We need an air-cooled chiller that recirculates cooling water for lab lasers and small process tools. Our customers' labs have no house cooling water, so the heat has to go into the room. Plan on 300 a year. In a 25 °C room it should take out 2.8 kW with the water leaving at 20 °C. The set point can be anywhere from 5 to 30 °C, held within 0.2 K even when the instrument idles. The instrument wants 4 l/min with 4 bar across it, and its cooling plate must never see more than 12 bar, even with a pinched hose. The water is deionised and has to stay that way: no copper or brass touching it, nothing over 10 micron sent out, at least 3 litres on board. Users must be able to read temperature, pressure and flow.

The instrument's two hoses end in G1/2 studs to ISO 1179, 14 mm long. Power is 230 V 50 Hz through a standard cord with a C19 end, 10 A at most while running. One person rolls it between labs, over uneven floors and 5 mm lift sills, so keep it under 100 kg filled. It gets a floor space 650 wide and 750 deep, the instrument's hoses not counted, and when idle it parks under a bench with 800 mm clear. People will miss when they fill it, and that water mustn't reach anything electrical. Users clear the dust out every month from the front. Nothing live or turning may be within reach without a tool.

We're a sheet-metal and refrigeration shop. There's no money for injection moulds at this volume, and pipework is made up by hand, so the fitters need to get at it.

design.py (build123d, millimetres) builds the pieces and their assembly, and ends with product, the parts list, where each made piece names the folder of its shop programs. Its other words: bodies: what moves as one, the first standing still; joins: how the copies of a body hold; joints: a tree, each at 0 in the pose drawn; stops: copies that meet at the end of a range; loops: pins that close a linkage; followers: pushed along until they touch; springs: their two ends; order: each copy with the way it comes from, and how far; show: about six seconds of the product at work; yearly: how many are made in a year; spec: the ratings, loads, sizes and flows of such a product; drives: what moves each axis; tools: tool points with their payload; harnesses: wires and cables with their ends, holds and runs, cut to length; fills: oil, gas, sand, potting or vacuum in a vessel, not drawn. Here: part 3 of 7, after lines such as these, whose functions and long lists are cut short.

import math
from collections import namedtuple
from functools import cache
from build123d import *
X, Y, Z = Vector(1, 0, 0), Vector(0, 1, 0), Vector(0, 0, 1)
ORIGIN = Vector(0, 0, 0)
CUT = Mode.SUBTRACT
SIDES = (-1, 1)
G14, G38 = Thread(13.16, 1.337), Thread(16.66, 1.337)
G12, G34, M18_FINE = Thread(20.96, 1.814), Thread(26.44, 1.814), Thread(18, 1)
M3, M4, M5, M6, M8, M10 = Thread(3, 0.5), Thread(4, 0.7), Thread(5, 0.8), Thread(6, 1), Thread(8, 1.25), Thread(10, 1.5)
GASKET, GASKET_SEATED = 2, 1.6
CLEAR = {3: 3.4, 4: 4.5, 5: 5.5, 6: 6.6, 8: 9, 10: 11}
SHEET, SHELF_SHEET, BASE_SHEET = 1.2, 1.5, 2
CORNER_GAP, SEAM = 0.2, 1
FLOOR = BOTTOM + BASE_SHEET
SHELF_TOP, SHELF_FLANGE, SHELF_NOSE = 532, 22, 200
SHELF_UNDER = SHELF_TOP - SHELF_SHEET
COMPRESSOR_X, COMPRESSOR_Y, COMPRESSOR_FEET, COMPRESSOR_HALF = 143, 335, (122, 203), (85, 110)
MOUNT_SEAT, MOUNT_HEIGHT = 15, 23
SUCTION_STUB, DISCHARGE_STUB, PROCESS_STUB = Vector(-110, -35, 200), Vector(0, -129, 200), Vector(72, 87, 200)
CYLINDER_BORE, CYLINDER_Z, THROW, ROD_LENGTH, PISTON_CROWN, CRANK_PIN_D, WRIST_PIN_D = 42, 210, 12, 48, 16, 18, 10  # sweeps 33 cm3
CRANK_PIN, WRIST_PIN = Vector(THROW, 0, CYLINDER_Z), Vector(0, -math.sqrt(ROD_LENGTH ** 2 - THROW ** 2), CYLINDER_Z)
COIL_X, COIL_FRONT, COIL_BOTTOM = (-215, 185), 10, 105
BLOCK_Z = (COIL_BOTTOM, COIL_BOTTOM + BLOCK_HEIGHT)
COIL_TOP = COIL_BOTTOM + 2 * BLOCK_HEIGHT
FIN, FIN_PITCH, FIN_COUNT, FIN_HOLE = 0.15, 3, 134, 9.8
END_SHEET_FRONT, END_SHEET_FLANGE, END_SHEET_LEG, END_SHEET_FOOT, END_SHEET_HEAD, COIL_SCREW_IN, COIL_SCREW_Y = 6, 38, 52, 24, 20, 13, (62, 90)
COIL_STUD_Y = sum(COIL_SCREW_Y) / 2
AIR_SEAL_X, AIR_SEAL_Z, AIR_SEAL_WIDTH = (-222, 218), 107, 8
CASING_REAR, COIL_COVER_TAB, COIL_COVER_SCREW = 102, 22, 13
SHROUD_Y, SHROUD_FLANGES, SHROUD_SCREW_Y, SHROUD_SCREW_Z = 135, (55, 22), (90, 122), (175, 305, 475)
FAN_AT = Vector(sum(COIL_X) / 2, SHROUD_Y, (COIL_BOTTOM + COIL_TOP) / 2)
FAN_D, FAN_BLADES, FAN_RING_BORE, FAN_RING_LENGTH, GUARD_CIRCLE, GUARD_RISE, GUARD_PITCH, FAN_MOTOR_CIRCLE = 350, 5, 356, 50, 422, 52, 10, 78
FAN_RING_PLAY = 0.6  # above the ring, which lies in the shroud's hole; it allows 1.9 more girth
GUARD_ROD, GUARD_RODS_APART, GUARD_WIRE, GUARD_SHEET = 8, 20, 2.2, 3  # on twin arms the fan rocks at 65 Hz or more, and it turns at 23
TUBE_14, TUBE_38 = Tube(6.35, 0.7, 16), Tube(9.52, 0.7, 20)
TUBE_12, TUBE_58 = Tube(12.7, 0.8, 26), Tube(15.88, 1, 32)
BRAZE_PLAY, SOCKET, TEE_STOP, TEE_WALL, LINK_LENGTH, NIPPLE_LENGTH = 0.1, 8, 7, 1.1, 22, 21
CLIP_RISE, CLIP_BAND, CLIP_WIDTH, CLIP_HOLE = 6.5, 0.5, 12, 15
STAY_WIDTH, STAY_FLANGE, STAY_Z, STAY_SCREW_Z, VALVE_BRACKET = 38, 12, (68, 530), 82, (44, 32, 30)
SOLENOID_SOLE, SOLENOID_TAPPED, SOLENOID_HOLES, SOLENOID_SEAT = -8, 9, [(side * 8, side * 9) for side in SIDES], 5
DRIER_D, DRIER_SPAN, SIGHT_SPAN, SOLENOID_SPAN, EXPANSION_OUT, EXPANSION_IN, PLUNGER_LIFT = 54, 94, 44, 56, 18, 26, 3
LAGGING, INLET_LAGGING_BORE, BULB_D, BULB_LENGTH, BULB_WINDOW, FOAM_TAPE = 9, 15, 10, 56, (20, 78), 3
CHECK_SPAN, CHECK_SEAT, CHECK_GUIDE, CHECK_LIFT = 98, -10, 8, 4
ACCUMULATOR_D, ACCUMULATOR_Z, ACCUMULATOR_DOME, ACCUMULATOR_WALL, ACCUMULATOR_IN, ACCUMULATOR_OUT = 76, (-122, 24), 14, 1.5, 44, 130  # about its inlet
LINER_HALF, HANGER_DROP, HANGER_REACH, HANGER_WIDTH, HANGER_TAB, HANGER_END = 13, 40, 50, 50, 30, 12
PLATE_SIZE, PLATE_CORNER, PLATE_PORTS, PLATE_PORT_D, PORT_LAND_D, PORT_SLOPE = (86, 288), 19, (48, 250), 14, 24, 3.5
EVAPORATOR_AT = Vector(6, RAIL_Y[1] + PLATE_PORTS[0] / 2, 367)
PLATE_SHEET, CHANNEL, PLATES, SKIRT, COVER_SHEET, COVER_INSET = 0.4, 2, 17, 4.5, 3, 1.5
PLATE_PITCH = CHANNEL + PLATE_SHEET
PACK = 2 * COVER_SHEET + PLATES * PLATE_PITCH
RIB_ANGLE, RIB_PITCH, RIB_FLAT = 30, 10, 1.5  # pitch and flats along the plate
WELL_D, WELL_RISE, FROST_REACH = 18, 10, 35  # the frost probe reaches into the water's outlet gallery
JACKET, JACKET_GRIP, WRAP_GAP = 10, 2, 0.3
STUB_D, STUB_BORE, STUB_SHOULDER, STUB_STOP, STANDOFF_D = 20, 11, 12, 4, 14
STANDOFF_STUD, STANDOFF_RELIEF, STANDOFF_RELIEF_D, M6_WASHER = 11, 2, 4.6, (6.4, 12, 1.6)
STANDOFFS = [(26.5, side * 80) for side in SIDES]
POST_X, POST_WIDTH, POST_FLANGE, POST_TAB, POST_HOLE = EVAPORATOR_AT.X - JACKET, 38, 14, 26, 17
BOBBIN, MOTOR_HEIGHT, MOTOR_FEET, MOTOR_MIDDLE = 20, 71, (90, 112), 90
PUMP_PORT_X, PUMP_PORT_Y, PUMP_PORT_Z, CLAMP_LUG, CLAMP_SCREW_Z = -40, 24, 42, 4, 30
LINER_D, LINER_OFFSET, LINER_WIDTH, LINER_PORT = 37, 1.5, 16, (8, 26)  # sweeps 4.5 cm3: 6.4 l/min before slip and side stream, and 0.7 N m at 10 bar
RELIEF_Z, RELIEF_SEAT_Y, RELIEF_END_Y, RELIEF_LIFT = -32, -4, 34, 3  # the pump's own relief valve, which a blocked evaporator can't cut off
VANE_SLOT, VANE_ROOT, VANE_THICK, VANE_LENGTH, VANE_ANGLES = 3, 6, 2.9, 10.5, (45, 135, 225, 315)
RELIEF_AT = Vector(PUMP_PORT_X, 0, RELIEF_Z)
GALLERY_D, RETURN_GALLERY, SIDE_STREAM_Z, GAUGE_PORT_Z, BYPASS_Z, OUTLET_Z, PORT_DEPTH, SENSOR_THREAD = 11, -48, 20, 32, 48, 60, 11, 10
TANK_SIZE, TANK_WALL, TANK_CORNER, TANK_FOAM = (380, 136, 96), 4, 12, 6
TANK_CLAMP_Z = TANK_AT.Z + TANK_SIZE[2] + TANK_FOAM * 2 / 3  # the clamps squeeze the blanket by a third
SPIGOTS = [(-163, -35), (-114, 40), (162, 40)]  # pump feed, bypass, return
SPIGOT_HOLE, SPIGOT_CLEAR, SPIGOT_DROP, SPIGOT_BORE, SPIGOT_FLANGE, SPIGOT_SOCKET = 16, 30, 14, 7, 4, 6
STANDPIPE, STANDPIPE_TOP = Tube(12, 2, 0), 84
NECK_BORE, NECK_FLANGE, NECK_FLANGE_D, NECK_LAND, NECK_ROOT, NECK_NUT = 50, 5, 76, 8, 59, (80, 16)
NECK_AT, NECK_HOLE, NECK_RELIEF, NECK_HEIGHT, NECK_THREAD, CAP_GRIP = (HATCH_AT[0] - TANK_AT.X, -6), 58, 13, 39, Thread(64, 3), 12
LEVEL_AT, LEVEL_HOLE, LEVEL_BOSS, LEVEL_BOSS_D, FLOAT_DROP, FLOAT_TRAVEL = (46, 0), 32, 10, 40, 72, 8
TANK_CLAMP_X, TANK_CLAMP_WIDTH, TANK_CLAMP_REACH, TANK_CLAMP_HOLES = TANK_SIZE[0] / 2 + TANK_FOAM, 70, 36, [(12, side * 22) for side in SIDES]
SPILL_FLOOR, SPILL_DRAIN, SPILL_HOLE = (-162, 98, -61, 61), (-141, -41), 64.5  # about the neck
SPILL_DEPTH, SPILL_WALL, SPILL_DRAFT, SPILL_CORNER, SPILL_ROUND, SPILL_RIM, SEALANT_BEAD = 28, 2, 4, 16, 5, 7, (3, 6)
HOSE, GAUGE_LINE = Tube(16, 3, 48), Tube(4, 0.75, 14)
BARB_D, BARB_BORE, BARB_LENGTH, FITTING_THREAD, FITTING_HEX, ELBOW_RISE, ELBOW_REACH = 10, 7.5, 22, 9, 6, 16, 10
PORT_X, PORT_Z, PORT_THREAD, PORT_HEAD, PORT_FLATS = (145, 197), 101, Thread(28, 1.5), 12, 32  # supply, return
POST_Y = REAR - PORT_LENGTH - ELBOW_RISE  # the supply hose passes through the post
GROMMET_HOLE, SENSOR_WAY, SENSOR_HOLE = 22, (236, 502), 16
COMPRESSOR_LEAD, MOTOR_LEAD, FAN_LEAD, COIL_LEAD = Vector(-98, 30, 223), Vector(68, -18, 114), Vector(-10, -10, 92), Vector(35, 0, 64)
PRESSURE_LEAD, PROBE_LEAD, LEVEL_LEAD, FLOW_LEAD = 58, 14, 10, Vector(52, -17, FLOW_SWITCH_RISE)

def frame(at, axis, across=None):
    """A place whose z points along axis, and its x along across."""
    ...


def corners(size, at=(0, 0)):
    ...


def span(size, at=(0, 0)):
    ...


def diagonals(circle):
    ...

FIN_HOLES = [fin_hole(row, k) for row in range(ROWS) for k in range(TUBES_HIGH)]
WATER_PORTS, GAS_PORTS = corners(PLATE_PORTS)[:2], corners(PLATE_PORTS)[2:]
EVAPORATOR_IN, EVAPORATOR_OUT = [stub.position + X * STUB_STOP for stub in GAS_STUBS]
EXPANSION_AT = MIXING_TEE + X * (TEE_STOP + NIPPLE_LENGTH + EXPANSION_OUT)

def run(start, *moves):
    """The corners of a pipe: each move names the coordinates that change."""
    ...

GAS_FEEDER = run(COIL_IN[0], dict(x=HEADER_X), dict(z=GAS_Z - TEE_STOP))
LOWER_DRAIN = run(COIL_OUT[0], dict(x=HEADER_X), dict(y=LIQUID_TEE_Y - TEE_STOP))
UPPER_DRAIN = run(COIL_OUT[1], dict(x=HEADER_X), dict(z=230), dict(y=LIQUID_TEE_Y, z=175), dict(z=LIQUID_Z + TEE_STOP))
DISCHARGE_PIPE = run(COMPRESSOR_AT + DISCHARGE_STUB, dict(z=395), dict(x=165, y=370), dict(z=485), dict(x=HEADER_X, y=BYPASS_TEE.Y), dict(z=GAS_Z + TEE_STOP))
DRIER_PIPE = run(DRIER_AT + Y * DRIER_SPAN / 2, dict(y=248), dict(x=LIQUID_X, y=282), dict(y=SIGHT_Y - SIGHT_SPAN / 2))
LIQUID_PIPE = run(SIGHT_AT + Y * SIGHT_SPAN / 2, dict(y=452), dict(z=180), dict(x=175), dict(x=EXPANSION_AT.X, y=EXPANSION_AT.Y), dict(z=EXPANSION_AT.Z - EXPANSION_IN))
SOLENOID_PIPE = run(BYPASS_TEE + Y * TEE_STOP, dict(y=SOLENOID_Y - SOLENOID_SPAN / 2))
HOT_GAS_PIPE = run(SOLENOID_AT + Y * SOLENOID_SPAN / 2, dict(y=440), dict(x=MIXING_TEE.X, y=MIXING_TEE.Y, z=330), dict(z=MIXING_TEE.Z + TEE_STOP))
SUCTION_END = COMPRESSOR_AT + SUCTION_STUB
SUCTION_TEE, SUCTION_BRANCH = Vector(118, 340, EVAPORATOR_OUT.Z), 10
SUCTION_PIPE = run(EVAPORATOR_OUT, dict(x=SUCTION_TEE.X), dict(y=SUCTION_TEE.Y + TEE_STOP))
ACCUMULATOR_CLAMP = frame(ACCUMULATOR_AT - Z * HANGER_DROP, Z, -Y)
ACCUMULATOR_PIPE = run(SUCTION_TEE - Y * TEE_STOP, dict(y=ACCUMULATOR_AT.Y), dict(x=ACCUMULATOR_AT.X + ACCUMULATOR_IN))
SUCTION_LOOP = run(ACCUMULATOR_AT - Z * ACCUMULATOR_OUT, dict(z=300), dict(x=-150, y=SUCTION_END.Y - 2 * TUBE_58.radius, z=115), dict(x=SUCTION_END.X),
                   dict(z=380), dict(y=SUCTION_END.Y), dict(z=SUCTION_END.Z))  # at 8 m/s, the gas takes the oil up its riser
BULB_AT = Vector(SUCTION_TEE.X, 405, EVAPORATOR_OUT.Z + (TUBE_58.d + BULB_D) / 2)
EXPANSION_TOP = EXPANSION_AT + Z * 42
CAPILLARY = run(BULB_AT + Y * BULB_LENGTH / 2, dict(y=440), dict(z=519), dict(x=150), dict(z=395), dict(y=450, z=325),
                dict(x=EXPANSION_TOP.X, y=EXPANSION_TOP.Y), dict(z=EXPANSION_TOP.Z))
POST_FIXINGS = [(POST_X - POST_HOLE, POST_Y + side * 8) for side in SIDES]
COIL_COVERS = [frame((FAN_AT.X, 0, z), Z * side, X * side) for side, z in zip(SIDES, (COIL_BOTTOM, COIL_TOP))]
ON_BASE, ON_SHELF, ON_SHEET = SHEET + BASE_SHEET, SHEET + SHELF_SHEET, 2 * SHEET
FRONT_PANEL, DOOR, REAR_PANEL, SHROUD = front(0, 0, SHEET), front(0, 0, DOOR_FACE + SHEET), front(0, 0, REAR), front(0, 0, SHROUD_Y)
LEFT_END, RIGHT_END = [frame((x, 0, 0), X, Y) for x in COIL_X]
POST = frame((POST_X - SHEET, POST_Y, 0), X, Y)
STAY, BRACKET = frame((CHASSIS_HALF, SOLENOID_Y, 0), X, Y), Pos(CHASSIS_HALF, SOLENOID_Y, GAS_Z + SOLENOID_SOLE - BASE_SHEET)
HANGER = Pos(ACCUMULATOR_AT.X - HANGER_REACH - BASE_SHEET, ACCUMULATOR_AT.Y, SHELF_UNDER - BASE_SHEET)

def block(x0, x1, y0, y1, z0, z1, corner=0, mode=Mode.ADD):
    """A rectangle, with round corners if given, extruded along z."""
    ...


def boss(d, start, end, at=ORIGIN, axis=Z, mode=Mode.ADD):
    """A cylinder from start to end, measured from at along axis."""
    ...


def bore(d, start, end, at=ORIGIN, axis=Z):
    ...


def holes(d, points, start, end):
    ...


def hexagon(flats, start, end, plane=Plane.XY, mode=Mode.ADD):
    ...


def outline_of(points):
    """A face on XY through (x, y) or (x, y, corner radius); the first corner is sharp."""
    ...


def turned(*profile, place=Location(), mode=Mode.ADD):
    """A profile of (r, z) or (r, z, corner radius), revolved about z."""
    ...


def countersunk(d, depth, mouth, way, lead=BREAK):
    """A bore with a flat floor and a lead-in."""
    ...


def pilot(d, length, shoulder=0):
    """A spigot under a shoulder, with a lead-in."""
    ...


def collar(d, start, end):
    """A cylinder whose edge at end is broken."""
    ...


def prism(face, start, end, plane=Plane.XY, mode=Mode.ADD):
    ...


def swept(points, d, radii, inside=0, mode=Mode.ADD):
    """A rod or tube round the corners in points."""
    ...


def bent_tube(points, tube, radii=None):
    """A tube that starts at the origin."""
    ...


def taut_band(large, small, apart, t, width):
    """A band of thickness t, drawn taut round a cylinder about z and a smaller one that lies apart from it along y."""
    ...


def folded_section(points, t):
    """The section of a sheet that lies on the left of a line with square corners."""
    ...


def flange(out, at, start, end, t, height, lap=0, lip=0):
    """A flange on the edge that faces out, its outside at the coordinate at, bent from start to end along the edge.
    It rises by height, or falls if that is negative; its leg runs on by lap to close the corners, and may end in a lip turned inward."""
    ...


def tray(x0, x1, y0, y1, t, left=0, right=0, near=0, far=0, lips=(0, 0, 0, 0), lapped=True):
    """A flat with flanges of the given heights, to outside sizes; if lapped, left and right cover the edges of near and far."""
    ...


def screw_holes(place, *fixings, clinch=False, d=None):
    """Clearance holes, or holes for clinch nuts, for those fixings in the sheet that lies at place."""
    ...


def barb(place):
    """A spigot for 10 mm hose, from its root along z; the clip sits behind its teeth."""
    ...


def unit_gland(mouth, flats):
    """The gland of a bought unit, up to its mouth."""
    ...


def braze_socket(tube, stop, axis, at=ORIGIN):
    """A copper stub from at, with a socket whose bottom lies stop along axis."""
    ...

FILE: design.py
def make_end_sheet(rear_edge):
    """It stands on the base behind the castor's pad, and props the shelf."""
    with BuildPart() as part:
        tray(END_SHEET_LEG, rear_edge, FLOOR, SHELF_UNDER, SHEET, near=-END_SHEET_FOOT, far=END_SHEET_HEAD)
        flange(-X, END_SHEET_FRONT, COIL_BOTTOM, COIL_TOP + SHEET, SHEET, END_SHEET_FLANGE)
        block(END_SHEET_FRONT + 2 * SHEET, rear_edge, COIL_BOTTOM, COIL_TOP + SHEET, 0, SHEET)
        holes(FIN_HOLE, [(COIL_FRONT + y, z0 + z) for z0 in BLOCK_Z for y, z in FIN_HOLES], 0, SHEET)
        bore(CLEAR[4], -SHEET, 0, (COIL_STUD_Y, SHELF_UNDER, COIL_SCREW_IN), Y)
    return part.part


def make_right_end_sheet():
    with BuildPart() as part:
        add(make_end_sheet(SHROUD_Y))
        screw_holes(RIGHT_END, "shroud right")
        screw_holes(RIGHT_END, "coil right", "casing right", clinch=True)
    return part.part


def make_left_end_sheet():
    with BuildPart() as part:
        add(make_end_sheet(CASING_REAR).mirror(Plane.XY))
        screw_holes(LEFT_END, "coil left", "casing left", "shroud left", clinch=True)
    return part.part


def make_coil_cover():
    """It closes the coil above or below. The end sheets are screwed to it before the hairpins lock them, so its length as folded sets theirs apart."""
    half = (COIL_X[1] - COIL_X[0]) / 2
    with BuildPart() as part:
        tray(-half, half, COIL_FRONT, CASING_REAR, SHEET, COIL_COVER_TAB, COIL_COVER_TAB, near=AIR_SEAL_WIDTH)  # the shroud seals press on its front flange
        screw_holes(COIL_COVERS[1], "casing left", "casing right")
    return part.part


def make_air_seal():
    """A foam strip, as squeezed, that keeps warm air from the intake."""
    with BuildPart() as part:
        block(-AIR_SEAL_WIDTH / 2, AIR_SEAL_WIDTH / 2, 0, COIL_TOP - AIR_SEAL_Z, 0, END_SHEET_FRONT - SHEET)
    return part.part


def make_shroud_seal(wall, width):
    """Foam as squeezed between the front flange of a coil cover and the sheet at y = wall, so that the fan doesn't draw its own air round the coil."""
    with BuildPart() as part:
        block(*COIL_X, wall, COIL_FRONT, 0, width)
    return part.part


def make_fan_shroud():
    reach = SHROUD_Y - CASING_REAR - SEAM
    with BuildPart() as part:
        tray(COIL_X[0] - ON_SHEET, COIL_X[1], COIL_BOTTOM - SHEET, COIL_TOP + SHEET, SHEET, *SHROUD_FLANGES, reach, reach)
        bore(FAN_RING_BORE + 2 * SHEET + FAN_RING_PLAY, 0, SHEET, (FAN_AT.X, FAN_AT.Z + FAN_RING_PLAY / 2))
        screw_holes(SHROUD, "shroud left")
        screw_holes(SHROUD, "shroud right", "fan guard", clinch=True)
    return part.part


def make_fan_ring():
    with BuildPart() as part:
        boss(FAN_RING_BORE + 2 * SHEET, -FAN_RING_LENGTH / 2, FAN_RING_LENGTH / 2)
        bore(FAN_RING_BORE, -FAN_RING_LENGTH / 2, FAN_RING_LENGTH / 2)
    return part.part


def make_fan_guard():
    """Each of its four arms is a pair of rods. Its rings go down to the shroud, so that no finger passes anywhere."""
    foot, half = GUARD_CIRCLE / 2, GUARD_RODS_APART / 2
    leg, arm_z = foot - 15, GUARD_RISE + GUARD_SHEET + GUARD_ROD / 2 - 1
    under = (GUARD_ROD + GUARD_WIRE) / 2 - 0.8  # the rings sink into the rods as they are welded
    with BuildPart() as part:
        block(leg - 6, foot + 9, -half - 6, half + 6, 0, GUARD_SHEET, corner=4)
        for y in (-half, half):
            swept([(leg, y, 1), (leg, y, arm_z), (36, y, arm_z)], GUARD_ROD, [1.5 * GUARD_ROD])
        arm = part.solid()
        add([arm.rotate(Axis.Z, 45 + 90 * k) for k in range(4)], mode=Mode.REPLACE)
        boss(116, GUARD_RISE, GUARD_RISE + GUARD_SHEET)
        rings = [(r, arm_z - under) for r in range(64, 190, GUARD_PITCH)] + [(math.hypot(leg, half) - under, z) for z in range(6, GUARD_RISE, GUARD_PITCH)]
        add([Solid.make_torus(r, GUARD_WIRE / 2, Plane.XY.offset(z)) for r, z in rings])
        bore(60, GUARD_RISE, GUARD_RISE + GUARD_SHEET)
        holes(CLEAR[5], diagonals(GUARD_CIRCLE), 0, GUARD_SHEET)
        holes(CLEAR[5], diagonals(FAN_MOTOR_CIRCLE), GUARD_RISE, GUARD_RISE + GUARD_SHEET)
    return part.part


def make_fan_motor():
    """The stator of an external-rotor motor, with its flange and terminal box."""
    with BuildPart() as part:
        turned((6.05, -18), (38, -18), (38, 37), (47, 37), (47, GUARD_RISE, 2), (29, GUARD_RISE), (29, 78, 4), (0, 78), (0, 30), (6.05, 30))
        holes(M5.d, diagonals(FAN_MOTOR_CIRCLE), GUARD_RISE - 10, GUARD_RISE)
        unit_gland(FAN_LEAD, 15)
    return part.part


def make_fan_impeller():
    stations = ((42, 52, 44, 0), (100, 92, 30, 6), (176, 128, 20, 26))  # radius, chord, pitch angle, forward sweep
    with BuildPart() as blade:
        for radius, chord, pitch, lead in stations:
            with BuildSketch(Plane.YZ.offset(radius)):
                with Locations((lead, 0)):
                    Rectangle(chord, 1.6, rotation=-pitch)
        loft()
        boss(FAN_D, -40, 40, mode=Mode.INTERSECT)
    with BuildPart() as part:
        turned((0, -30), (51, -30, 10), (51, 35), (0, 35))
        add([blade.solid().rotate(Axis.Z, k * 360 / FAN_BLADES + 36) for k in range(FAN_BLADES)])
        turned((6, -20), (39, -20), (39, 35), (0, 35), (0, 30), (6, 30), mode=CUT)
    return part.part


# ---------------------------------------------------------------- compressor


def compressor_shell(inset, mode=Mode.ADD):
    """An oval can with domed ends."""
    across, along = [half - inset for half in COMPRESSOR_HALF]
    with BuildPart() as can:
        with BuildSketch(Plane.XY.offset(inset - 5)):
            SlotOverall(2 * along, 2 * across, rotation=90)
        extrude(amount=270 - 2 * inset)
        fillet(can.edges().group_by(Axis.Z)[-1], 62 - inset)
        fillet(can.edges().group_by(Axis.Z)[0], 42 - inset)
    add(can.part, mode=mode)


def make_compressor():
    """The cylinder draws from the shell and delivers through a tube of its own."""
    stubs = [(stub, tube, [(0.6 * stub.X, 0.6 * stub.Y, stub.Z - 30), stub - Z * 30, stub + Z * SOCKET]) for stub, tube in ((SUCTION_STUB, TUBE_58), (PROCESS_STUB, TUBE_14))]
    axis, head = Z * CYLINDER_Z, THROW + ROD_LENGTH + PISTON_CROWN + 0.5
    delivery = run(axis + (0, -head - 7, -4), dict(z=DISCHARGE_STUB.Z - 30), dict(y=DISCHARGE_STUB.Y), dict(z=DISCHARGE_STUB.Z + SOCKET))
    with BuildPart() as part:
        compressor_shell(0)
        with BuildSketch(Plane.XY.offset(112)):  # the welded girth seam
            SlotOverall(2 * COMPRESSOR_HALF[1] + 5, 2 * COMPRESSOR_HALF[0] + 5, rotation=90)
        extrude(amount=14)
        for side in SIDES:
            block(*span((36, COMPRESSOR_FEET[1] + 36), (side * COMPRESSOR_FEET[0] / 2, 0)), 0, 3, corner=16)
        holes(17, corners(COMPRESSOR_FEET), 0, 3)
        block(-110, -60, 0, 60, 138, 205, corner=6)  # terminal cover
        unit_gland(COMPRESSOR_LEAD, 19)
        for stub, tube, way in stubs:
            swept(way, tube.d + 1.8, [14])
        compressor_shell(3, CUT)
        block(-15, 15, -60, -15, 165, 190)
        boss(CYLINDER_BORE + 8, 30, head + 13, axis, -Y)
        swept(delivery, TUBE_38.d + 1.8, [14, 14])
        bore(CYLINDER_BORE, 0, head, axis, -Y)
        bore(9, head, head + 13, axis + Z * 10, -Y)  # suction and delivery ports, their reed valves left out
        bore(7, head, head + 7, axis - Z * 10, -Y)
        for stub, tube, way in (*stubs, (DISCHARGE_STUB, TUBE_38, delivery)):
            swept(way, tube.d - 2 * tube.wall, [14, 14], mode=CUT)
            bore(tube.d + BRAZE_PLAY, 0, SOCKET, stub)
        turned((32.5, 35), (66, 35), (66, 135), (24, 150), (24, 185), (10.05, 185), (10.05, 125), (32.5, 125))  # stator and main bearing
        for at in corners((60, 84)):  # suspension springs
            boss(20, -3, 35, at)
    return part.part


def make_compressor_rotor():
    with BuildPart() as part:
        turned((0, 20), (10, 20), (10, 42), (32, 42), (32, 122), (10, 122), (10, 185), (28, 185), (28, 195), (0, 195))
        boss(CRANK_PIN_D, -15, 10, CRANK_PIN)
    return part.part

def make_connecting_rod():
    eyes = ((CRANK_PIN_D, ORIGIN), (WRIST_PIN_D, X * ROD_LENGTH))
    with BuildPart() as part:
        block(0, ROD_LENGTH, -4, 4, -4, 4)
        for d, at in eyes:
            boss(d + 7, -7, 7, at)
            bore(d + 0.06, -7, 7, at)
    return part.part


def make_compressor_piston():
    with BuildPart() as part:
        boss(CYLINDER_BORE - 0.06, -7, PISTON_CROWN, axis=-Y)
        block(-12, 12, -11, 7, -7.1, 7.1, mode=CUT)
        boss(WRIST_PIN_D, -8, 8)
    return part.part


def make_compressor_mount():
    with BuildPart() as part:
        turned((5.5, 0), (15, 0), (15, MOUNT_SEAT, 2), (8.5, MOUNT_SEAT), (8.5, MOUNT_SEAT + 3), (10.5, MOUNT_SEAT + 3), (9, MOUNT_HEIGHT), (5.5, MOUNT_HEIGHT))
    return part.part


def make_mount_sleeve():
    with BuildPart() as part:
        boss(11, 0, MOUNT_HEIGHT)
        bore(8.5, 0, MOUNT_HEIGHT)
    return part.part


# ---------------------------------------------------------------- refrigerant pipes and valves


def make_pipe(points, tube):
    with BuildPart() as part:
        bent_tube(points, tube)
    return part.part


def make_gas_feeder():
    return make_pipe(GAS_FEEDER, TUBE_38)


def make_lower_coil_outlet():
    return make_pipe(LOWER_DRAIN, TUBE_38)


def make_upper_coil_outlet():
    return make_pipe(UPPER_DRAIN, TUBE_38)


def make_link_pipe():
    return make_pipe([ORIGIN, Y * LINK_LENGTH], TUBE_38)


def make_inlet_nipple():
    return make_pipe([ORIGIN, X * NIPPLE_LENGTH], TUBE_12)


def make_discharge_pipe():
    return make_pipe(DISCHARGE_PIPE, TUBE_38)


def make_drier_pipe():
    return make_pipe(DRIER_PIPE, TUBE_38)


def make_liquid_pipe():
    return make_pipe(LIQUID_PIPE, TUBE_38)


def make_solenoid_pipe():
    return make_pipe(SOLENOID_PIPE, TUBE_38)


def make_hot_gas_pipe():
    return make_pipe(HOT_GAS_PIPE, TUBE_38)


def make_suction_pipe():
    return make_pipe(SUCTION_PIPE, TUBE_58)


def make_accumulator_pipe():
    return make_pipe(ACCUMULATOR_PIPE, TUBE_58)


def make_suction_loop():
    return make_pipe(SUCTION_LOOP, TUBE_58)


def make_suction_lagging():
    """It covers the line from evaporator to accumulator; about the tee."""
    points = [p - SUCTION_TEE for p in (EVAPORATOR_OUT + X * SOCKET, SUCTION_PIPE[1], ACCUMULATOR_PIPE[1], ACCUMULATOR_PIPE[2] + X * SOCKET)]
    with BuildPart() as part:
        swept(points, TUBE_58.d + 2 * LAGGING, [TUBE_58.radius] * len(points), TUBE_58.d + 0.1)
        bore(TUBE_58.d + 2 * TEE_WALL, -TEE_STOP - SOCKET, TEE_STOP + SOCKET, axis=Y)
        bore(TUBE_14.d + 2, 0, TUBE_58.d + LAGGING, axis=-X)
        block(*span(BULB_WINDOW, (0, BULB_AT.Y - SUCTION_TEE.Y)), -10, 20, mode=CUT)
    return part.part


def make_loop_lagging():
    points = [p - SUCTION_LOOP[0] for p in (SUCTION_LOOP[0] - Z * SOCKET, *SUCTION_LOOP[1:-1], SUCTION_END + Z * 14)]
    with BuildPart() as part:
        swept(points, TUBE_58.d + 2 * LAGGING, [TUBE_58.radius] * len(points), TUBE_58.d + 0.1)
    return part.part


def accumulator_form(grown, mode=Mode.ADD):
    r, dome, (low, high) = ACCUMULATOR_D / 2 + grown, ACCUMULATOR_DOME + grown, ACCUMULATOR_Z
    turned((0, low - grown), (r, low - grown, dome), (r, high + grown, dome), (0, high + grown), mode=mode)


def make_accumulator():
    """Under its inlet it holds 0.44 l, more than the evaporator can. Gas leaves over the standpipe, and oil by the bleed hole at its foot."""
    low, mouth, inside = ACCUMULATOR_Z[0], ACCUMULATOR_Z[1] - 12, TUBE_58.d - 2 * TUBE_58.wall
    with BuildPart() as part:
        accumulator_form(0)
        braze_socket(TUBE_58, ACCUMULATOR_IN, X)
        braze_socket(TUBE_58, ACCUMULATOR_OUT, -Z)
        accumulator_form(-ACCUMULATOR_WALL, CUT)
        bore(inside, 0, ACCUMULATOR_IN, axis=X)
        boss(TUBE_58.d, low, mouth)
        bore(inside, -ACCUMULATOR_OUT, mouth)
        bore(1.5, 0, TUBE_58.d, Z * (low + 5), X)
    return part.part


def make_accumulator_lagging(side):
    """Three layers of tape, below (-1) or above (1) the clamp."""
    with BuildPart() as part:
        accumulator_form(LAGGING)
        for stop, way in ((ACCUMULATOR_IN, X), (ACCUMULATOR_OUT, -Z)):
            boss(TUBE_58.d + 2 * LAGGING, 0, stop + SOCKET, axis=way)
            bore(TUBE_58.d + 2, 0, stop + SOCKET, axis=way)
        accumulator_form(0, CUT)
        split(bisect_by=Plane(Z * (side * LINER_HALF - HANGER_DROP), z_dir=Z * side))
    return part.part


def make_accumulator_hanger():
    """An angle, spot welded under the shelf."""
    drop = SHELF_UNDER - ACCUMULATOR_CLAMP.position.Z + HANGER_END
    with BuildPart() as part:
        tray(0, HANGER_TAB, -HANGER_WIDTH / 2, HANGER_WIDTH / 2, BASE_SHEET, left=-drop)
        screw_holes(HANGER, "accumulator")
    return part.part


def make_inlet_lagging():
    """Tape wound round the cold line between expansion valve and evaporator, which would else drip; about the mixing tee."""
    start, end = STUB_SHOULDER - STUB_STOP - NIPPLE_LENGTH - TEE_STOP, TEE_STOP + NIPPLE_LENGTH + SOCKET
    with BuildPart() as part:
        boss(INLET_LAGGING_BORE + 2 * FOAM_TAPE, start, end, axis=X)
        bore(INLET_LAGGING_BORE, start, end, axis=X)
        bore(TUBE_38.d + 2, 0, INLET_LAGGING_BORE)
    return part.part


def make_tee(through, branch, rise=TEE_STOP):
    """A wrought copper tee: its run along x, its branch along z with the socket's bottom at rise."""
    with BuildPart() as part:
        boss(through.d + 2 * TEE_WALL, -TEE_STOP - SOCKET, TEE_STOP + SOCKET, axis=X)
        braze_socket(branch, rise, Z)
        for side in SIDES:
            bore(through.d + BRAZE_PLAY, TEE_STOP, TEE_STOP + SOCKET, axis=X * side)
        bore(through.d - 1.2, -TEE_STOP, TEE_STOP, axis=X)
        bore(branch.d - 1.6, 0, rise)
    return part.part


def make_check_valve():
    """Gas passes along z."""
    half = CHECK_SPAN / 2
    with BuildPart() as part:
        turned((0, -36), (5, -36), (9.5, -28, 4), (9.5, 28, 4), (5, 36), (0, 36))
        for side in SIDES:
            braze_socket(TUBE_38, half, Z * side)
        bore(8, -half, half)
        bore(17, CHECK_SEAT, 26)
        block(-8.6, 8.6, -2.5, 2.5, CHECK_GUIDE, CHECK_GUIDE + 6)
        bore(3.1, CHECK_GUIDE, CHECK_GUIDE + 6)
    return part.part


def make_check_poppet():
    with BuildPart() as part:
        boss(11, CHECK_SEAT, CHECK_SEAT + 3)
        boss(5, CHECK_SEAT, CHECK_GUIDE - CHECK_LIFT)
        boss(3, CHECK_SEAT, CHECK_GUIDE + 7)
    return part.part


def make_filter_drier():
    r, half = DRIER_D / 2, DRIER_SPAN / 2
    with BuildPart() as part:
        turned((0, 8 - half), (r, 8 - half, 14), (r, half - 8, 14), (0, half - 8))
        for side in SIDES:
            braze_socket(TUBE_38, half, Z * side)
        bore(8, -half, half)
    return part.part


def make_sight_glass():
    with BuildPart() as part:
        block(-14, 14, -11, 11, -8, 8, corner=4)
        turned((0, 8), (13, 8), (13, 16, 1), (9, 16), (9, 14), (0, 14))
        for side in SIDES:
            braze_socket(TUBE_38, SIGHT_SPAN / 2, X * side)
        bore(8, -SIGHT_SPAN / 2, SIGHT_SPAN / 2, axis=X)
    return part.part


def make_expansion_valve():
    top = EXPANSION_TOP.Z - EXPANSION_AT.Z
    with BuildPart() as part:
        block(-10, 10, -10, 10, -14, 22, corner=4)
        turned((0, 22), (9, 22), (21, 29), (21, 33), (8, top - 4), (4, top), (0, top))  # diaphragm head
        hexagon(14, 10, 26, Plane.YZ)  # cap of the superheat screw
        braze_socket(TUBE_12, EXPANSION_OUT, -X)
        braze_socket(TUBE_38, EXPANSION_IN, -Z)
        bore(9, -3, EXPANSION_OUT, axis=-X)
        bore(4, -EXPANSION_IN, 0)
    return part.part


def make_sensing_bulb():
    r, half = BULB_D / 2, BULB_LENGTH / 2
    with BuildPart() as part:
        turned((0, -half), (r, -half, 3), (r, half, 3), (0, half), place=frame(ORIGIN, Y))
    return part.part


def make_capillary():
    with BuildPart() as part:
        swept([p - CAPILLARY[0] for p in CAPILLARY], 1.6, [5] * len(CAPILLARY))
    return part.part


def make_bulb_strap():
    rise = (TUBE_58.d + BULB_D) / 2
    with BuildPart() as part:
        for band, mode in ((1, Mode.ADD), (0, CUT)):
            boss(TUBE_58.d + band, -5, 5, -Z * rise, Y, mode)
            boss(BULB_D + band, -5, 5, ORIGIN, Y, mode)
            block(*span((BULB_D + band, 10)), -rise, 0, mode=mode)
    return part.part


def make_bulb_tape():
    """It closes the lagging over the bulb, which would else feel the cabinet's warm air."""
    with BuildPart() as part:
        taut_band(TUBE_58.d + 2 * LAGGING, BULB_D + 1, (TUBE_58.d + BULB_D) / 2, FOAM_TAPE, BULB_WINDOW[1])
        bore(4, 0, 30, Z * (BULB_AT.Y - CAPILLARY[1].Y), Y)
    return part.part


def make_hot_gas_valve():
    """Gas comes in along x above the seat and leaves under it. The seat meters the bypass: it is the smallest that holds water of 35 C with no load on it."""
    half = SOLENOID_SPAN / 2
    with BuildPart() as part:
        block(-16, 16, -14, 14, SOLENOID_SOLE, 14, corner=4)
        holes(M4.d, SOLENOID_HOLES, SOLENOID_SOLE, SOLENOID_SOLE + SOLENOID_TAPPED)
        boss(14, 14, 62)
        for side in SIDES:
            braze_socket(TUBE_38, half, X * side)
        bore(8, -half, -5.5, axis=X)
        bore(8, -4, half, axis=X)
        bore(SOLENOID_SEAT, 0, 10, -X * 9.5)
        bore(SOLENOID_SEAT, 0, 6)
        bore(23, 6, 11)
        bore(11.1, 6, 40 + PLUNGER_LIFT)
    return part.part


def make_valve_plunger():  # with the piston that it pilots as one
    with BuildPart() as part:
        turned((0, 6), (4.5, 6), (5.5, 8), (5.5, 40), (0, 40))
    return part.part


def make_valve_coil():
    with BuildPart() as part:
        block(-17, 22, -17, 17, 14, 56, corner=7)
        block(22, 48, -14, 14, 22, 50, corner=3)  # EN 175301-803 plug
        unit_gland(COIL_LEAD, 15)
        bore(14, 14, 56)
    return part.part


def make_pressure_switch():
    with BuildPart() as part:
        boss(TUBE_14.d, 0, 28)
        turned((0, 26), (7, 26), (13, 31), (13, 38), (11, 38), (11, PRESSURE_LEAD, 2), (0, PRESSURE_LEAD))
        bore(4, 0, 26)
    return part.part


def make_service_valve():
    with BuildPart() as part:
        boss(TUBE_14.d, 0, 30)
        hexagon(11, 28, 34)
        boss(11.1, 34, 38)  # 1/4 SAE flare, capped
        hexagon(14, 38, 49)
        bore(4, 0, 30)
    return part.part


def make_lined_clamp(d, reach):
    """A two-screw pipe clamp about z, with a tapped boss that reaches along -y."""
    r = d / 2 + 3
    with BuildPart() as part:
        boss(2 * r + 4, -8, 8)
        block(-r - 13, r + 13, -3, 3, -7, 7)
        for side in SIDES:
            boss(9, 3, 7, X * side * (r + 8), Y)
            boss(5, -10, -3, X * side * (r + 8), Y)
        boss(13, -reach, -r, axis=Y)
        bore(2 * r, -8, 8)
        bore(M6.d, -reach, 9 - reach, axis=Y)
    return part.part


def make_clamp_liner(d):
    r = d / 2
    with BuildPart() as part:
        turned((r, -LINER_HALF), (r + 6, -LINER_HALF, 2), (r + 6, -8), (r + 3, -8), (r + 3, 8), (r + 6, 8), (r + 6, LINER_HALF, 2), (r, LINER_HALF))
    return part.part


def make_pipe_stay():
    """A channel from base to shelf: it keeps the hot gas valve and the liquid line from shaking with the compressor."""
    with BuildPart() as part:
        tray(-STAY_WIDTH / 2, STAY_WIDTH / 2, *STAY_Z, SHEET, STAY_FLANGE, STAY_FLANGE)
        screw_holes(STAY, "stay to base", "stay to shelf", "pipe clip")
    return part.part


def make_valve_bracket():
    reach, width, drop = VALVE_BRACKET
    with BuildPart() as part:
        tray(-reach, 0, -width / 2, width / 2, BASE_SHEET, right=-drop)
        screw_holes(BRACKET, "hot gas valve")
    return part.part


def make_pipe_clip():
    """A band about z; its two ends lie on one another toward +y."""
    half = CLIP_WIDTH / 2
    with BuildPart() as part:
        boss(2 * CLIP_RISE, -half, half)
        with BuildSketch(Plane.YZ.offset(CLIP_RISE)):
            with Locations((CLIP_HOLE / 2, 0)):
                Rectangle(CLIP_HOLE, CLIP_WIDTH)
            with Locations((CLIP_HOLE, 0)):
                Circle(half)
        extrude(amount=-2 * CLIP_BAND)
        bore(2 * (CLIP_RISE - CLIP_BAND), -half, half)
        bore(CLEAR[4], 0, CLIP_RISE, Y * CLIP_HOLE, X)
    return part.part


def make_pipe_clip_liner():
    """It is slit toward the band's ends, and opens with it."""
    half = CLIP_WIDTH / 2
    with BuildPart() as part:
        boss(2 * (CLIP_RISE - CLIP_BAND), -half - 1, half + 1)
        bore(TUBE_38.d, -half - 1, half + 1)
        block(-CLIP_BAND, CLIP_BAND, 0, CLIP_RISE, -half - 1, half + 1, mode=CUT)
    return part.part


# ---------------------------------------------------------------- evaporator


def plate_form(skin):
    """What lies under a plate's lower skin (0) or upper skin (1). The skirt leans out by one thickness in one pitch, so each lies on the next.
    The ports at +x stand on lands as high as the ribs, and those at -x on lands as low as the furrows."""
    lean, low, high = PLATE_SHEET / PLATE_PITCH, skin * PLATE_SHEET, skin * PLATE_SHEET + CHANNEL
    inset, rows = (1 - skin) * PLATE_SHEET, round(0.6 * PLATE_SIZE[1] / RIB_PITCH)
    wave = [(k * RIB_PITCH + y + side * RIB_FLAT / 2, z) for k in range(-rows, rows) for y, z in ((0, low), (RIB_PITCH / 2, high)) for side in SIDES]
    section = Plane.YZ * outline_of([(wave[0][0], -SKIRT), *wave, (wave[-1][0], -SKIRT)])
    land, slope = PORT_LAND_D / 2, PORT_LAND_D / 2 + PORT_SLOPE
    with BuildPart() as form:
        extrude(section, PLATE_SIZE[0], dir=X.rotate(Axis.Z, RIB_ANGLE))
        mirror(about=Plane.YZ)
        with BuildSketch(Plane.XY.offset(-SKIRT)):
            RectangleRounded(*[size - 2 * inset for size in PLATE_SIZE], PLATE_CORNER - inset)
        extrude(amount=SKIRT + 2 * CHANNEL, taper=math.degrees(math.atan(lean)), mode=Mode.INTERSECT)
        for at in GAS_PORTS:
            turned((0, low), (slope, low), (land, high), (0, high), place=Pos(*at))
        for at in WATER_PORTS:
            turned((0, low), (land, low), (slope, high), (0, high), place=Pos(*at), mode=CUT)
    return form.part


def make_chevron_plate():
    """Its ribs cross those of its neighbours, and are brazed to them at every crossing; the radii of the pressing are left out"""
    upper, lower = plate_form(1), plate_form(0)
    with BuildPart() as part:
        add(upper)
        add(lower, mode=CUT)
        holes(PLATE_PORT_D, corners(PLATE_PORTS), -1, PLATE_PITCH + 1)
    return part.part


def cover_blank():
    """It stops short of the skirts, which leaves the furrows under it open to the air."""
    block(*span([size - 2 * COVER_INSET for size in PLATE_SIZE]), 0, COVER_SHEET, corner=PLATE_CORNER - COVER_INSET)


def make_cover_plate():
    with BuildPart() as part:
        cover_blank()
        holes(PLATE_PORT_D, WATER_PORTS, 0, COVER_SHEET)
    return part.part


def make_gas_side_cover():
    with BuildPart() as part:
        cover_blank()
        holes(PLATE_PORT_D, GAS_PORTS, 0, COVER_SHEET)
        holes(WELL_D, WATER_PORTS[:1], 0, COVER_SHEET)
    return part.part


def make_port_disc():
    """It shuts the blind end of a gallery, between the last plate and the cover."""
    with BuildPart() as part:
        boss(PORT_LAND_D, 0, CHANNEL)
    return part.part


def make_probe_boss():
    """Its flange takes the place of a port disc; G1/4, ISO 228."""
    root = -WELL_RISE - COVER_SHEET
    with BuildPart() as part:
        boss(PORT_LAND_D, root - CHANNEL, root)
        collar(WELL_D - BRAZE_PLAY, root, 0)
        countersunk(G14.d, CHANNEL - root, ORIGIN, -Z)
    return part.part


def make_water_stub():
    with BuildPart() as part:
        pilot(PLATE_PORT_D - BRAZE_PLAY, COVER_SHEET)
        collar(STUB_D, 0, STUB_SHOULDER)
        barb(Pos(0, 0, STUB_SHOULDER))
        bore(BARB_BORE, -COVER_SHEET, STUB_SHOULDER + BARB_LENGTH)
    return part.part


def refrigerant_stub(tube):
    pilot(PLATE_PORT_D - BRAZE_PLAY, COVER_SHEET)
    collar(STUB_D, 0, STUB_STOP + SOCKET)
    bore(STUB_BORE, -COVER_SHEET, STUB_STOP)
    countersunk(round(tube.d + BRAZE_PLAY, 1), SOCKET, Z * (STUB_STOP + SOCKET), -Z)


def make_liquid_stub():
    with BuildPart() as part:
        refrigerant_stub(TUBE_12)
    return part.part


def make_suction_stub():
    with BuildPart() as part:
        refrigerant_stub(TUBE_58)
    return part.part


def make_evaporator_boss():
    """It is brazed on over its whole face, and reaches through the jacket with an M6 stud."""
    root, crest, start, end = STANDOFF_RELIEF_D / 2, M6.d / 2, JACKET + STANDOFF_RELIEF, JACKET + STANDOFF_STUD
    with BuildPart() as part:
        collar(STANDOFF_D, 0, JACKET)
        turned((0, JACKET), (root, JACKET), (root, start), (crest, start), (crest, end - crest + root), (root, end), (0, end))
    return part.part


def jacket_face(pierced):
    block(*span([size + 2 * JACKET for size in PLATE_SIZE]), 0, JACKET, corner=PLATE_CORNER + JACKET)
    holes(STUB_D - JACKET_GRIP, pierced, 0, JACKET)


def make_water_side_jacket():
    with BuildPart() as part:
        jacket_face(WATER_PORTS)
        holes(STANDOFF_D - JACKET_GRIP, STANDOFFS, 0, JACKET)
    return part.part


def make_gas_side_jacket():
    with BuildPart() as part:
        jacket_face(GAS_PORTS)
        holes(WELL_D - JACKET_GRIP, WATER_PORTS[:1], 0, JACKET)
        for x, y in GAS_PORTS:  # keyholes, to go round the stubs once they are brazed
            block(x, PLATE_SIZE[0], y - JACKET / 2, y + JACKET / 2, 0, JACKET, mode=CUT)
    return part.part


def foam_wrap(size, corner, t, height):
    """A strip laid round a rounded rectangle, its ends butted in the middle of the -y side."""
    block(*span([side + 2 * t for side in size]), 0, height, corner=corner + t)
    block(*span(size), 0, height, corner=corner, mode=CUT)
    block(-WRAP_GAP / 2, WRAP_GAP / 2, -size[1], 0, 0, height, mode=CUT)


def make_evaporator_wrap():
    with BuildPart() as part:
        foam_wrap(PLATE_SIZE, PLATE_CORNER, JACKET, PACK)
    return part.part


def make_evaporator_post():
    """A channel from base to shelf: it carries the evaporator and props the tank."""
    with BuildPart() as part:
        tray(-POST_WIDTH / 2, POST_WIDTH / 2, FLOOR, SHELF_UNDER, SHEET, -POST_FLANGE, -POST_FLANGE, -POST_TAB, -POST_TAB)
        bore(GROMMET_HOLE, 0, SHEET, (0, PORT_Z))
        holes(CLEAR[6], [(EVAPORATOR_AT.Y - POST_Y + y, EVAPORATOR_AT.Z + z) for y, z in STANDOFFS], 0, SHEET)
        screw_holes(POST, "post", clinch=True)
        for _, y in POST_FIXINGS:
            bore(CLEAR[4], -SHEET, 0, (y - POST_Y, SHELF_UNDER, SHEET - POST_HOLE), Y)
    return part.part


# ---------------------------------------------------------------- tank


def tank_form(inset, mode=Mode.ADD):
    """A rounded box with a stiffening waist round its middle."""
    length, depth, height = TANK_SIZE
    y, low, high = depth / 2 + 6, -6, height + 6
    with BuildPart() as form:
        block(*span((length - 2 * inset, depth - 2 * inset)), inset, height - inset)
        fillet(form.edges(), TANK_CORNER - inset)
        swept([(0, 0, low), (0, y, low), (0, y, high), (0, -y, high), (0, -y, low), (0, 0, low)], 20 + 2 * inset, [TANK_CORNER + 6] * 4, mode=CUT)
    add(form.part, mode=mode)


def make_tank():
    height = TANK_SIZE[2]
    with BuildPart() as part:
        tank_form(0)
        tank_form(TANK_WALL, CUT)
        holes(SPIGOT_HOLE, SPIGOTS, 0, TANK_WALL)
        bore(NECK_HOLE, height - TANK_WALL, height, NECK_AT)
        bore(LEVEL_HOLE, height - TANK_WALL, height, LEVEL_AT)
    return part.part


def weld_spigot(wall):
    """It ends flush with the inside of the wall that it is welded to."""
    pilot(SPIGOT_HOLE, wall)
    collar(28, 0, SPIGOT_FLANGE)
    collar(HOSE.d, SPIGOT_FLANGE, SPIGOT_DROP)
    barb(Pos(0, 0, SPIGOT_DROP))
    bore(SPIGOT_BORE, -wall, SPIGOT_DROP + BARB_LENGTH)


def make_tank_spigot():
    with BuildPart() as part:
        weld_spigot(TANK_WALL)
        bore(STANDPIPE.d, -TANK_WALL, SPIGOT_SOCKET)
    return part.part


def make_overflow_spigot():
    with BuildPart() as part:
        weld_spigot(SPILL_WALL)
    return part.part


def spill_form(inset):
    """What lies over the spill tray's lower skin, or over a skin that is inset from it."""
    (x0, x1, y0, y1), rim = SPILL_FLOOR, SPILL_DEPTH - SPILL_WALL + inset
    with BuildPart() as form:
        with BuildSketch(Plane.XY.offset(inset)):
            with Locations(((x0 + x1) / 2, (y0 + y1) / 2)):
                RectangleRounded(x1 - x0 - 2 * inset, y1 - y0 - 2 * inset, SPILL_CORNER - inset)
        extrude(amount=rim - inset, taper=-SPILL_DRAFT)
        fillet(form.edges().group_by(Axis.Z)[0], SPILL_ROUND - inset)
        block(x0 - SPILL_DEPTH, x1 + SPILL_DEPTH, y0 - SPILL_DEPTH, y1 + SPILL_DEPTH, rim, 2 * SPILL_DEPTH)
        fillet(form.faces().filter_by(Axis.Z).sort_by(Axis.Z)[1].inner_wires()[0].edges(), SPILL_WALL + inset)
    return form.part


def make_spill_tray():
    """It takes a missed pour, an overfill and what drains back from the user's hoses, and leads them out under the base."""
    x0, x1, y0, y1 = SPILL_FLOOR
    lower, upper = spill_form(0), spill_form(SPILL_WALL)
    with BuildPart() as part:
        add(lower)
        add(upper, mode=CUT)
        block(x0 - SPILL_RIM, x1 + SPILL_RIM, y0 - SPILL_RIM, y1 + SPILL_RIM, -1, SPILL_DEPTH + 1, mode=Mode.INTERSECT)
        bore(SPILL_HOLE, 0, SPILL_WALL)
        bore(SPIGOT_HOLE, 0, SPILL_WALL, SPILL_DRAIN)
    return part.part


def make_standpipe():
    return make_pipe([ORIGIN, Z * (SPIGOT_SOCKET + STANDPIPE_TOP)], STANDPIPE)


def make_filler_neck():
    crest, root = NECK_THREAD.d / 2, NECK_ROOT / 2
    with BuildPart() as part:
        pilot(NECK_HOLE, TANK_WALL)
        collar(NECK_FLANGE_D, 0, NECK_FLANGE)
        turned((0, NECK_FLANGE), (crest, NECK_FLANGE), (crest, NECK_LAND), (root, NECK_LAND), (root, NECK_RELIEF), (crest, NECK_RELIEF),
               (crest, NECK_HEIGHT - 2), (crest - 2, NECK_HEIGHT), (0, NECK_HEIGHT))
        countersunk(NECK_BORE, NECK_HEIGHT + TANK_WALL, Z * NECK_HEIGHT, -Z)
    return part.part


def make_filler_cap():
    crest = NECK_THREAD.d / 2
    with BuildPart() as part:
        turned((0.75, GASKET_SEATED), (crest, GASKET_SEATED), (crest, -CAP_GRIP), (crest + 4, -CAP_GRIP), (crest + 4, 5, 2), (0.75, 5))  # vented in the middle
        with BuildSketch(Plane.XY.offset(-CAP_GRIP)):
            with PolarLocations(crest + 4, 18):
                Circle(1.8)
        extrude(amount=CAP_GRIP + 1)
    return part.part


def make_gasket(inside, outside):
    """A flat rubber ring at its free thickness; its seat lies at z = 0."""
    with BuildPart() as part:
        boss(outside, GASKET_SEATED - GASKET, GASKET_SEATED)
        bore(inside, GASKET_SEATED - GASKET, GASKET_SEATED)
    return part.part


def make_level_boss():
    with BuildPart() as part:
        pilot(LEVEL_HOLE, TANK_WALL, -LEVEL_BOSS)
        collar(LEVEL_BOSS_D, -LEVEL_BOSS, 0)
        countersunk(G34.d, LEVEL_BOSS + TANK_WALL, ORIGIN, -Z)  # G3/4
    return part.part


def make_level_switch():
    with BuildPart() as part:
        boss(37, GASKET_SEATED, 4)
        hexagon(30, 4, LEVEL_LEAD)
        boss(G34.d, -12, GASKET_SEATED)
        boss(8, -FLOAT_DROP - 2, 0)
        for z in (-FLOAT_DROP - 2, -FLOAT_DROP + 20 + FLOAT_TRAVEL):
            boss(14, z, z + 2)
    return part.part


def make_level_float():
    with BuildPart() as part:
        turned((4.2, 0), (11, 0, 2), (11, 20, 2), (4.2, 20))
    return part.part


def make_tank_mat():
    with BuildPart() as part:
        block(*span([size + 2 * TANK_FOAM for size in TANK_SIZE[:2]]), 0, TANK_FOAM, corner=TANK_CORNER + TANK_FOAM)
        holes(SPIGOT_CLEAR, SPIGOTS, 0, TANK_FOAM)
    return part.part


def make_tank_wrap():
    """It covers one long side, and half of each end."""
    height = TANK_SIZE[2] - TANK_CORNER
    with BuildPart() as part:
        foam_wrap(TANK_SIZE[:2], TANK_CORNER, TANK_FOAM, height)
        block(-TANK_SIZE[0], TANK_SIZE[0], -TANK_SIZE[1], WRAP_GAP / 2, 0, height, mode=CUT)
    return part.part


def make_tank_blanket():
    """It covers the flat of the tank's top, stretched over neck and boss."""
    with BuildPart() as part:
        block(*span([size - 2 * TANK_CORNER for size in TANK_SIZE[:2]]), 0, TANK_FOAM, corner=TANK_FOAM)
        bore(NECK_FLANGE_D - JACKET_GRIP, 0, TANK_FOAM, NECK_AT)
        bore(LEVEL_BOSS_D - JACKET_GRIP, 0, TANK_FOAM, LEVEL_AT)
    return part.part


def make_tank_clamp():
    rise = TANK_CLAMP_Z - SHELF_TOP
    with BuildPart() as part:
        prism(folded_section([(-TANK_CLAMP_REACH, rise), (0, rise), (0, 0), (21, 0)], SHEET), -TANK_CLAMP_WIDTH / 2, TANK_CLAMP_WIDTH / 2, Plane.XZ)
        holes(CLEAR[4], TANK_CLAMP_HOLES, 0, SHEET)
    return part.part


# ---------------------------------------------------------------- pump, along x about the face between head and motor

ALONG_X = frame(ORIGIN, X, Y)


def make_pump_motor():
    sole = -MOTOR_HEIGHT
    with BuildPart() as part:
        turned((0, 0), (24, 0), (24, 2), (20, 4), (20, 12), (59, 20, 8), (59, 142), (65, 142), (65, 185, 14), (0, 185), place=ALONG_X)
        with BuildSketch(Plane.YZ.offset(32)):  # cooling ribs
            with PolarLocations(61, 30):
                Rectangle(8, 2.5)
        extrude(amount=106)
        with BuildSketch(Plane.YZ.offset(185)):  # the cowl's air slots
            with PolarLocations(32, 18):
                Rectangle(28, 4)
        extrude(amount=-6, mode=CUT)
        block(50, 130, -36, 36, 50, 98, corner=6)  # terminal box with the run capacitor
        unit_gland(MOTOR_LEAD, 19)
        for side in SIDES:
            block(MOTOR_MIDDLE - 56, MOTOR_MIDDLE + 56, side * 30, side * 67, sole, sole + 6, corner=4)
            block(MOTOR_MIDDLE - 46, MOTOR_MIDDLE + 46, side * 30, side * 40, sole + 6, -40)
        holes(7, corners(MOTOR_FEET, (MOTOR_MIDDLE, 0)), sole, sole + 6)
        bore(14.1, 0, 60, axis=X)
    return part.part


def make_motor_shaft():
    with BuildPart() as part:
        boss(14, 2, 60, axis=X)
        block(2, 11, -2.4, 2.4, -7, 7, mode=CUT)  # slot for the pump's tang
    return part.part

def make_pump_head():
    chamber = (PUMP_PORT_X - LINER_WIDTH / 2, PUMP_PORT_X + LINER_WIDTH / 2)
    with BuildPart() as part:
        turned((0, 0), (24, 0), (24, -2), (20, -4), (20, -16), (31, -20), (31, -70, 4), (0, -70), place=ALONG_X)
        hexagon(24, -78, -70, Plane.YZ)
        block(*span((28, 2 * PUMP_PORT_Y + 28), (PUMP_PORT_X, 0)), -8, PUMP_PORT_Z, corner=13)
        block(*span((24, 2 * PUMP_PORT_Y + 24), (PUMP_PORT_X, 0)), RELIEF_Z - 12, -8, corner=6)
        hexagon(20, RELIEF_Z - 20, RELIEF_Z - 12, Plane((PUMP_PORT_X, PUMP_PORT_Y)))  # inlet strainer under its cap
        hexagon(19, RELIEF_END_Y, RELIEF_END_Y + 14, Plane(RELIEF_AT, X, Y))  # cap of the relief valve
        bore(6, RELIEF_Z - 4, 0, (PUMP_PORT_X, -PUMP_PORT_Y))  # from the outlet past the seat to the inlet
        bore(7, -PUMP_PORT_Y - 4, RELIEF_SEAT_Y, RELIEF_AT, Y)
        bore(13, RELIEF_SEAT_Y, RELIEF_END_Y, RELIEF_AT, Y)
        bore(4.1, RELIEF_END_Y, RELIEF_END_Y + 8 + RELIEF_LIFT, RELIEF_AT, Y)
        bore(10, RELIEF_Z, 0, (PUMP_PORT_X, PUMP_PORT_Y))
        bore(LINER_D, *chamber, Z * LINER_OFFSET, X)  # the liner lies off the shaft's axis
        bore(11.1, chamber[0] - 10, 0, axis=X)
        with BuildSketch(Plane.XZ):  # each port spans the quarter of the liner in which the cells grow or shrink
            with Locations((PUMP_PORT_X, LINER_OFFSET)):
                RectangleRounded(*LINER_PORT, 3)
        extrude(amount=PUMP_PORT_Y, both=True, mode=CUT)
        for side in SIDES:
            bore(G38.d, PUMP_PORT_Z - PORT_DEPTH, PUMP_PORT_Z, (PUMP_PORT_X, side * PUMP_PORT_Y))
            bore(10, -2, PUMP_PORT_Z, (PUMP_PORT_X, side * PUMP_PORT_Y))
    return part.part


def make_relief_poppet():
    with BuildPart() as part:
        boss(10, RELIEF_SEAT_Y, RELIEF_SEAT_Y + 5, axis=Y)
        boss(4, RELIEF_SEAT_Y, RELIEF_END_Y + 8, axis=Y)
    return part.part


def make_pump_rotor():
    half = LINER_WIDTH / 2 - 0.05
    with BuildPart() as part:
        boss(LINER_D - 2 * LINER_OFFSET - 0.2, PUMP_PORT_X - half, PUMP_PORT_X + half, axis=X)
        boss(11, PUMP_PORT_X - LINER_WIDTH / 2 - 9, 1, axis=X)
        block(1, 10, -2.35, 2.35, -4.9, 4.9)
        with BuildSketch(Plane.YZ.offset(PUMP_PORT_X)):
            with PolarLocations(VANE_ROOT, len(VANE_ANGLES), VANE_ANGLES[0]):
                Rectangle(LINER_D / 2, VANE_SLOT, align=(Align.MIN, Align.CENTER))
        extrude(amount=LINER_WIDTH / 2, both=True, mode=CUT)
    return part.part


def make_pump_vane():
    """About the centre of its rounded tip, which points along z."""
    r, half = VANE_THICK / 2, LINER_WIDTH / 2 - 0.05
    with BuildPart() as part:
        block(-half, half, -r, r, r - VANE_LENGTH, 0)
        boss(VANE_THICK, -half, half, axis=X)
    return part.part
